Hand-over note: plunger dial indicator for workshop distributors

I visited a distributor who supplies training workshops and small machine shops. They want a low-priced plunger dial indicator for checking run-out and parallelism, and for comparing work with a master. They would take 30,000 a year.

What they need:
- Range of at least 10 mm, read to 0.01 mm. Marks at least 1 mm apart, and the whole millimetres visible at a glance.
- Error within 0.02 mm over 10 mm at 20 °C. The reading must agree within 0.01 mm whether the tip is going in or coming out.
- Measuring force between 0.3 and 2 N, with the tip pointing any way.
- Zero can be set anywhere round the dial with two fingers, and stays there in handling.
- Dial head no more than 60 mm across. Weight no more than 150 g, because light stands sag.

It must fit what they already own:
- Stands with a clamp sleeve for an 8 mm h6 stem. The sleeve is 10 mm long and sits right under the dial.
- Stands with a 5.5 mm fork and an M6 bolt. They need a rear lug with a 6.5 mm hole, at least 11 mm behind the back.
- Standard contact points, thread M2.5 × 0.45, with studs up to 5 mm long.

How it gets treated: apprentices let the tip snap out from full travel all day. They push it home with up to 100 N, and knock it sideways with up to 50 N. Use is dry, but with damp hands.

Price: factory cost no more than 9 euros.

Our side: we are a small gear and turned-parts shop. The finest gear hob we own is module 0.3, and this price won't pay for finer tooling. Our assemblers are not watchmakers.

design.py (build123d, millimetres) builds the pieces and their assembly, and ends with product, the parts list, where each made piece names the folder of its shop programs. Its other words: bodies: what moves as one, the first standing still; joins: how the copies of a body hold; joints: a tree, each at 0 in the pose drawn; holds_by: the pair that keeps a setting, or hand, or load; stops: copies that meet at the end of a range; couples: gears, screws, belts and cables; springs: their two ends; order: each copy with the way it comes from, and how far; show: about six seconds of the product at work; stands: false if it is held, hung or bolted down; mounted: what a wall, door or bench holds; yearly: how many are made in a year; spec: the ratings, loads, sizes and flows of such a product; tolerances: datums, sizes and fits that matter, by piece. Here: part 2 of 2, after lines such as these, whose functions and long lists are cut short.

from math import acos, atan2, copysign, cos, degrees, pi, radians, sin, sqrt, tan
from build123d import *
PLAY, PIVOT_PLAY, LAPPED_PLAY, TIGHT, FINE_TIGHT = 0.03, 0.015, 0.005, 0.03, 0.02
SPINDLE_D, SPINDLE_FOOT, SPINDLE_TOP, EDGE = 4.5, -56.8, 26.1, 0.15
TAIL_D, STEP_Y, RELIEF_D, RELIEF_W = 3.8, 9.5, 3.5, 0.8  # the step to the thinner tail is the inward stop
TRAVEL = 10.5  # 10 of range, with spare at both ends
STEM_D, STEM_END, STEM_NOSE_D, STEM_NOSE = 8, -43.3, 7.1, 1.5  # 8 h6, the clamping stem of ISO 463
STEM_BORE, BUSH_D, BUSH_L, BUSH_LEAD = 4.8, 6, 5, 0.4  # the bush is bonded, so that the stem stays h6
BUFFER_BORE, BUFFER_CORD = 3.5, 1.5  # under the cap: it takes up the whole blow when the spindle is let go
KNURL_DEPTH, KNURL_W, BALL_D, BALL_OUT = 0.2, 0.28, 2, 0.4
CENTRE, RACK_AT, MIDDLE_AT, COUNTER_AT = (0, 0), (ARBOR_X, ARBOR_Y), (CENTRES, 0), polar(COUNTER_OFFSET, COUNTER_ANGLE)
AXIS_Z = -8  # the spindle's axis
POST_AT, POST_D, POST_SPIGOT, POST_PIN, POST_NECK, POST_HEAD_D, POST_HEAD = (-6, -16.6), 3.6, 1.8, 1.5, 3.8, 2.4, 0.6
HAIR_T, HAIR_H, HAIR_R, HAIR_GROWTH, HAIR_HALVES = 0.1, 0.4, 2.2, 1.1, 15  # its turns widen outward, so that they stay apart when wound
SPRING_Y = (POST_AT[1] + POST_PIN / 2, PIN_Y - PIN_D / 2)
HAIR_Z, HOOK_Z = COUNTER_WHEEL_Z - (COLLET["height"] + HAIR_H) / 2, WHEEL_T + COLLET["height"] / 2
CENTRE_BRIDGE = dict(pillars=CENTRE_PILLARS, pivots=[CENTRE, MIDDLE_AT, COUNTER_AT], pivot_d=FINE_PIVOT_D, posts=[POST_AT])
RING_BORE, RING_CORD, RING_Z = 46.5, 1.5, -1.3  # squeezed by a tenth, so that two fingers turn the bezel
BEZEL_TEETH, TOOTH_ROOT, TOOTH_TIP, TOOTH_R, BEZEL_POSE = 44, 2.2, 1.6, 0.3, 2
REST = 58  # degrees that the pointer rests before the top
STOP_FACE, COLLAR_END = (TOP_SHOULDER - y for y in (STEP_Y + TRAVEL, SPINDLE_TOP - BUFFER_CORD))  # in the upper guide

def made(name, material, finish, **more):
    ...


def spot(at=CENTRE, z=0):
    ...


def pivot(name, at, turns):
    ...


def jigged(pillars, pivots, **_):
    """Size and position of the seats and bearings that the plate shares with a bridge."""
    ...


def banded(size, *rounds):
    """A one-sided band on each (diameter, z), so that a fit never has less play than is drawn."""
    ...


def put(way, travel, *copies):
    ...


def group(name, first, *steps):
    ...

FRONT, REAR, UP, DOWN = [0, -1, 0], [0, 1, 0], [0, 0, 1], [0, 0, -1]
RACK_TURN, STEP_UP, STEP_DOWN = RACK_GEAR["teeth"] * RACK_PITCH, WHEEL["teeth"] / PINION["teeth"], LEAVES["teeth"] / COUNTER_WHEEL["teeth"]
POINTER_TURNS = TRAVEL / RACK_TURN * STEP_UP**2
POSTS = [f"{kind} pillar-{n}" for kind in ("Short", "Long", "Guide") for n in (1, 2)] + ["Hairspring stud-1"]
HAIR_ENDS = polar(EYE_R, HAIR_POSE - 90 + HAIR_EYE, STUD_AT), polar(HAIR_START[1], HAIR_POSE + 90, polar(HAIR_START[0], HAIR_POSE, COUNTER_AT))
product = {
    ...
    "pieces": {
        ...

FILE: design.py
        **made("Counter wheel", "brass C260", "brass"),
        **made("Collet", "brass C260", "brass", set=True),
        **made("Hairspring", "phosphor bronze", "bronze", flexible=True),
        **made("Hairspring stud", "brass C360", "brass"),
        **made("Inner dial", "aluminium 5052-H32", "#d6dbe6 paint"),
        **made("Spring washer", "brass C260", "brass", flexible=True),
        **made("Outer dial", "aluminium 5052-H32", "#d0cfde paint"),
        **made("Pointer", "aluminium 5052-H32", "black paint"),

        **made("Counter hand", "aluminium 5052-H32", "black paint"),
        **made("Pointer hub", "brass C260", "nickel", set=True),
        **made("Counter hub", "brass C260", "nickel", set=True),
        **made("Bezel", "ABS", "black plastic"),
        **made("Crystal", "acrylic", "clear"),
        "Screw": {"bought": "ISO7045 M2x4", "material": "stainless steel 304"},
        "Plate screw": {"bought": "ISO7045 M2x5", "material": "stainless steel 304"},
        "Washer": {"bought": "ISO7089 M2", "material": "stainless steel 304"},
        "Back screw": {"bought": "ISO10642 M2x6", "material": "stainless steel 304"},
        "Ball": {"bought": f"BALL {BALL_D}", "material": "stainless steel 420"},  # hardened
        "O-ring": {"bought": f"ORING {RING_BORE}x{RING_CORD} NBR 50 Shore A, silicone greased", "material": "rubber NBR"},
        "Buffer": {"bought": f"ORING {BUFFER_BORE}x{BUFFER_CORD} NBR 70 Shore A", "material": "rubber NBR"},
    },
    "bodies": {
        "frame": ["Case-1"],
        "spindle": ["Spindle-1", "Buffer-1", "Cap-1", "Contact point-1", "Ball-1", "Guide pin-1"],
        "rack pinion": ["Rack pinion-1", "Rack wheel-1"],
        "intermediate": ["Intermediate pinion-1", "Collet-1", "Wheel-1"],
        "pointer": ["Centre pinion-1", "Centre gear-1", "Pointer hub-1", "Pointer-1"],
        "counter": ["Counter arbor-1", "Collet-2", "Counter wheel-1", "Counter hub-1", "Counter hand-1"],
        "bezel": ["Bezel-1", "Outer dial-1", "Spring washer-1", "Crystal-1"],
    },
    "joins": [
        ["Stem-1", "Case-1", "press"], ["Upper guide-1", "Case-1", "press"], ["Bush-1", "Stem-1", "glue"],
        ["Ball-1", "Contact point-1", "crimp"],
        ["Cap-1", "Spindle-1", "glue"], ["Guide pin-1", "Spindle-1", "glue"],  # thread locker, which the M2 screws get too
        *[[post, "Main plate-1", "press"] for post in POSTS], ["Spring post-1", "Centre bridge-1", "press"],
        ["Rack wheel-1", "Rack pinion-1", "press"], ["Centre gear-1", "Centre pinion-1", "press"],
        ["Collet-1", "Wheel-1", "stake"], ["Collet-1", "Intermediate pinion-1", "press"],
        ["Collet-2", "Counter wheel-1", "stake"], ["Collet-2", "Counter arbor-1", "press"],
        ["Pointer hub-1", "Pointer-1", "stake"], ["Pointer hub-1", "Centre pinion-1", "press"],
        ["Counter hub-1", "Counter hand-1", "stake"], ["Counter hub-1", "Counter arbor-1", "press"],
        ["Hairspring-1", "Hairspring stud-1", "solder"],  # its hook is soldered into the counter's collet too
        ["Crystal-1", "Bezel-1", "glue"],  # solvent cement: the two are one spare part
    ],
    "joints": [
        {"name": "spindle", "type": "slide", "on": "frame", "moves": "spindle", "at": spot(z=AXIS_Z), "axis": UP, "range": [0, TRAVEL]},
        pivot("rack pinion", RACK_AT, -TRAVEL / RACK_TURN),
        pivot("intermediate", MIDDLE_AT, POINTER_TURNS / STEP_UP),
        pivot("pointer", CENTRE, -POINTER_TURNS),
        pivot("counter", COUNTER_AT, POINTER_TURNS * STEP_DOWN),
        {"name": "bezel", "type": "hinge", "on": "frame", "moves": "bezel", "at": spot(), "axis": FRONT, "holds_by": ["O-ring-1", "Bezel-1"]},
    ],
    "stops": [{"joint": "spindle", "at": 0, "between": ["Buffer-1", "Upper guide-1"]},
              {"joint": "spindle", "at": TRAVEL, "between": ["Spindle-1", "Upper guide-1"]}],
    "couples": [{"follows": "rack pinion", "drive": "spindle", "ratio": -360 / RACK_TURN, "between": ["Rack pinion-1", "Spindle-1"]},
                {"follows": "intermediate", "drive": "rack pinion", "ratio": -STEP_UP, "between": ["Intermediate pinion-1", "Rack wheel-1"]},
                {"follows": "pointer", "drive": "intermediate", "ratio": -STEP_UP, "between": ["Centre gear-1", "Wheel-1"]},
                {"follows": "counter", "drive": "pointer", "ratio": -STEP_DOWN, "between": ["Counter wheel-1", "Centre pinion-1"]}],

    "springs": [{"copy": "Return spring-1", "from": ["frame", spot((POST_AT[0], SPRING_Y[0]), AXIS_Z)],
                 "to": ["spindle", spot((POST_AT[0], SPRING_Y[1]), AXIS_Z)]},
                {"copy": "Hairspring-1", "from": ["frame", spot(HAIR_ENDS[0], HAIR_Z + HAIR_H / 2)], "to": ["counter", spot(HAIR_ENDS[1], HAIR_Z + HAIR_H / 2)]}],

    "order": [
        {"put": ["Case-1"]},
        group("stem", "Stem-1", put(DOWN, 10, "Bush-1")),
        put(DOWN, 15, "@stem"),
        put(UP, 15, "Upper guide-1"),  # then bush and guide are lapped in line, to the spindle's play
        put(DOWN, 80, "Spindle-1"),
        put(UP, 10, "Buffer-1"),
        put(UP, 10, "Cap-1"),
        group("point", "Ball-1", put(UP, 10, "Contact point-1")),
        put(DOWN, 10, "@point"),
        {"put": ["Guide pin-1"], "path": [[-4, 0, 0], [0, 15, 0]]},  # a nut driver sets it from the open back, with the spindle turned that way
        group("centre arbor", "Centre gear-1", put(REAR, 10, "Centre pinion-1")),
        group("first wheel", "Rack wheel-1", put(REAR, 8, "Rack pinion-1")),
        group("second wheel", "Wheel-1", put(REAR, 5, "Collet-1"), put(REAR, 8, "Intermediate pinion-1")),
        group("counter wheel", "Counter wheel-1", put(REAR, 5, "Collet-2"), put(REAR, 10, "Counter arbor-1"),
              put(REAR, 8, "Hairspring-1")),  # sprung open until its hook drops into the collet
        group("bridge", "Centre bridge-1", put(REAR, 5, "Spring post-1")),
        group("movement", "Main plate-1",
              put(REAR, 10, *POSTS),
              put(REAR, 20, "@centre arbor"),
              put(REAR, 20, "@second wheel"),
              put(REAR, 20, "@first wheel"),
              put(REAR, 20, "@counter wheel"),
              put(REAR, 15, "@bridge"),
              put(REAR, 15, "Screw-1", "Screw-2"),
              put(REAR, 10, "Rack bridge-1"),
              put(REAR, 10, "Screw-3", "Screw-4")),  # then all eight pivots and the teeth get clock oil; the spindle runs dry
        put(FRONT, 25, "@movement"),  # with the hairspring wound half a turn and pinned, then turned into light mesh
        put(REAR, 20, "Washer-1", "Washer-2"),
        put(REAR, 20, "Plate screw-1", "Plate screw-2"),
        {"put": ["Guide-1"], "path": [[-1.5, 0, 0], [0, 20, 0]]},
        put(REAR, 20, "Screw-5", "Screw-6"),
        put(REAR, 15, "Return spring-1"),
        put(FRONT, 10, "Inner dial-1"),
        put(FRONT, 10, "Spring washer-1"),
        put(FRONT, 10, "Outer dial-1"),
        group("counter hand", "Counter hand-1", put(FRONT, 5, "Counter hub-1")),
        put(FRONT, 10, "@counter hand"),
        group("pointer", "Pointer-1", put(FRONT, 5, "Pointer hub-1")),
        put(FRONT, 10, "@pointer"),
        put(FRONT, 10, "O-ring-1"),  # with silicone grease
        group("bezel", "Bezel-1", put(FRONT, 10, "Crystal-1")),
        put(FRONT, 15, "@bezel"),
        put(REAR, 10, "Back-1"),
        put(REAR, 10, *[f"Back screw-{n}" for n in (1, 2, 3, 4)]),
    ],
    "show": [{"move": {"spindle": 1}, "seconds": 1.3}, {"move": {"bezel": REST - BEZEL_POSE}, "seconds": 0.8},
             {"move": {"spindle": TRAVEL}, "seconds": 2.4}, {"move": {"spindle": 0, "bezel": 0}, "seconds": 1.8}],
    "tolerances": {"Main plate": jigged(**CENTRE_BRIDGE), "Centre bridge": jigged(**CENTRE_BRIDGE),
                   "Spindle": banded("h5", (SPINDLE_D - LAPPED_PLAY, STEM_END), (TAIL_D - LAPPED_PLAY, STEP_Y + TRAVEL / 2)),
                   "Bush": banded("H5", (SPINDLE_D, BUSH_L / 2)), "Upper guide": banded("H5", (TAIL_D, STOP_FACE / 2))},
    "stands": False,
    "mounted": ["Stem-1"],
    "spec": {"size": [54, None, 97.5], "grams": 130, "mates": [["Spindle-1", "M2.5"]],
             "work": [{"drive": "spindle", "by": "finger", "out": "pointer", "travel": 3600}],
             "loads": [{"joint": "spindle", "newtons": 100}, {"on": "Contact point-1", "newtons": 50, "way": [1, 0, 0]}]},
}
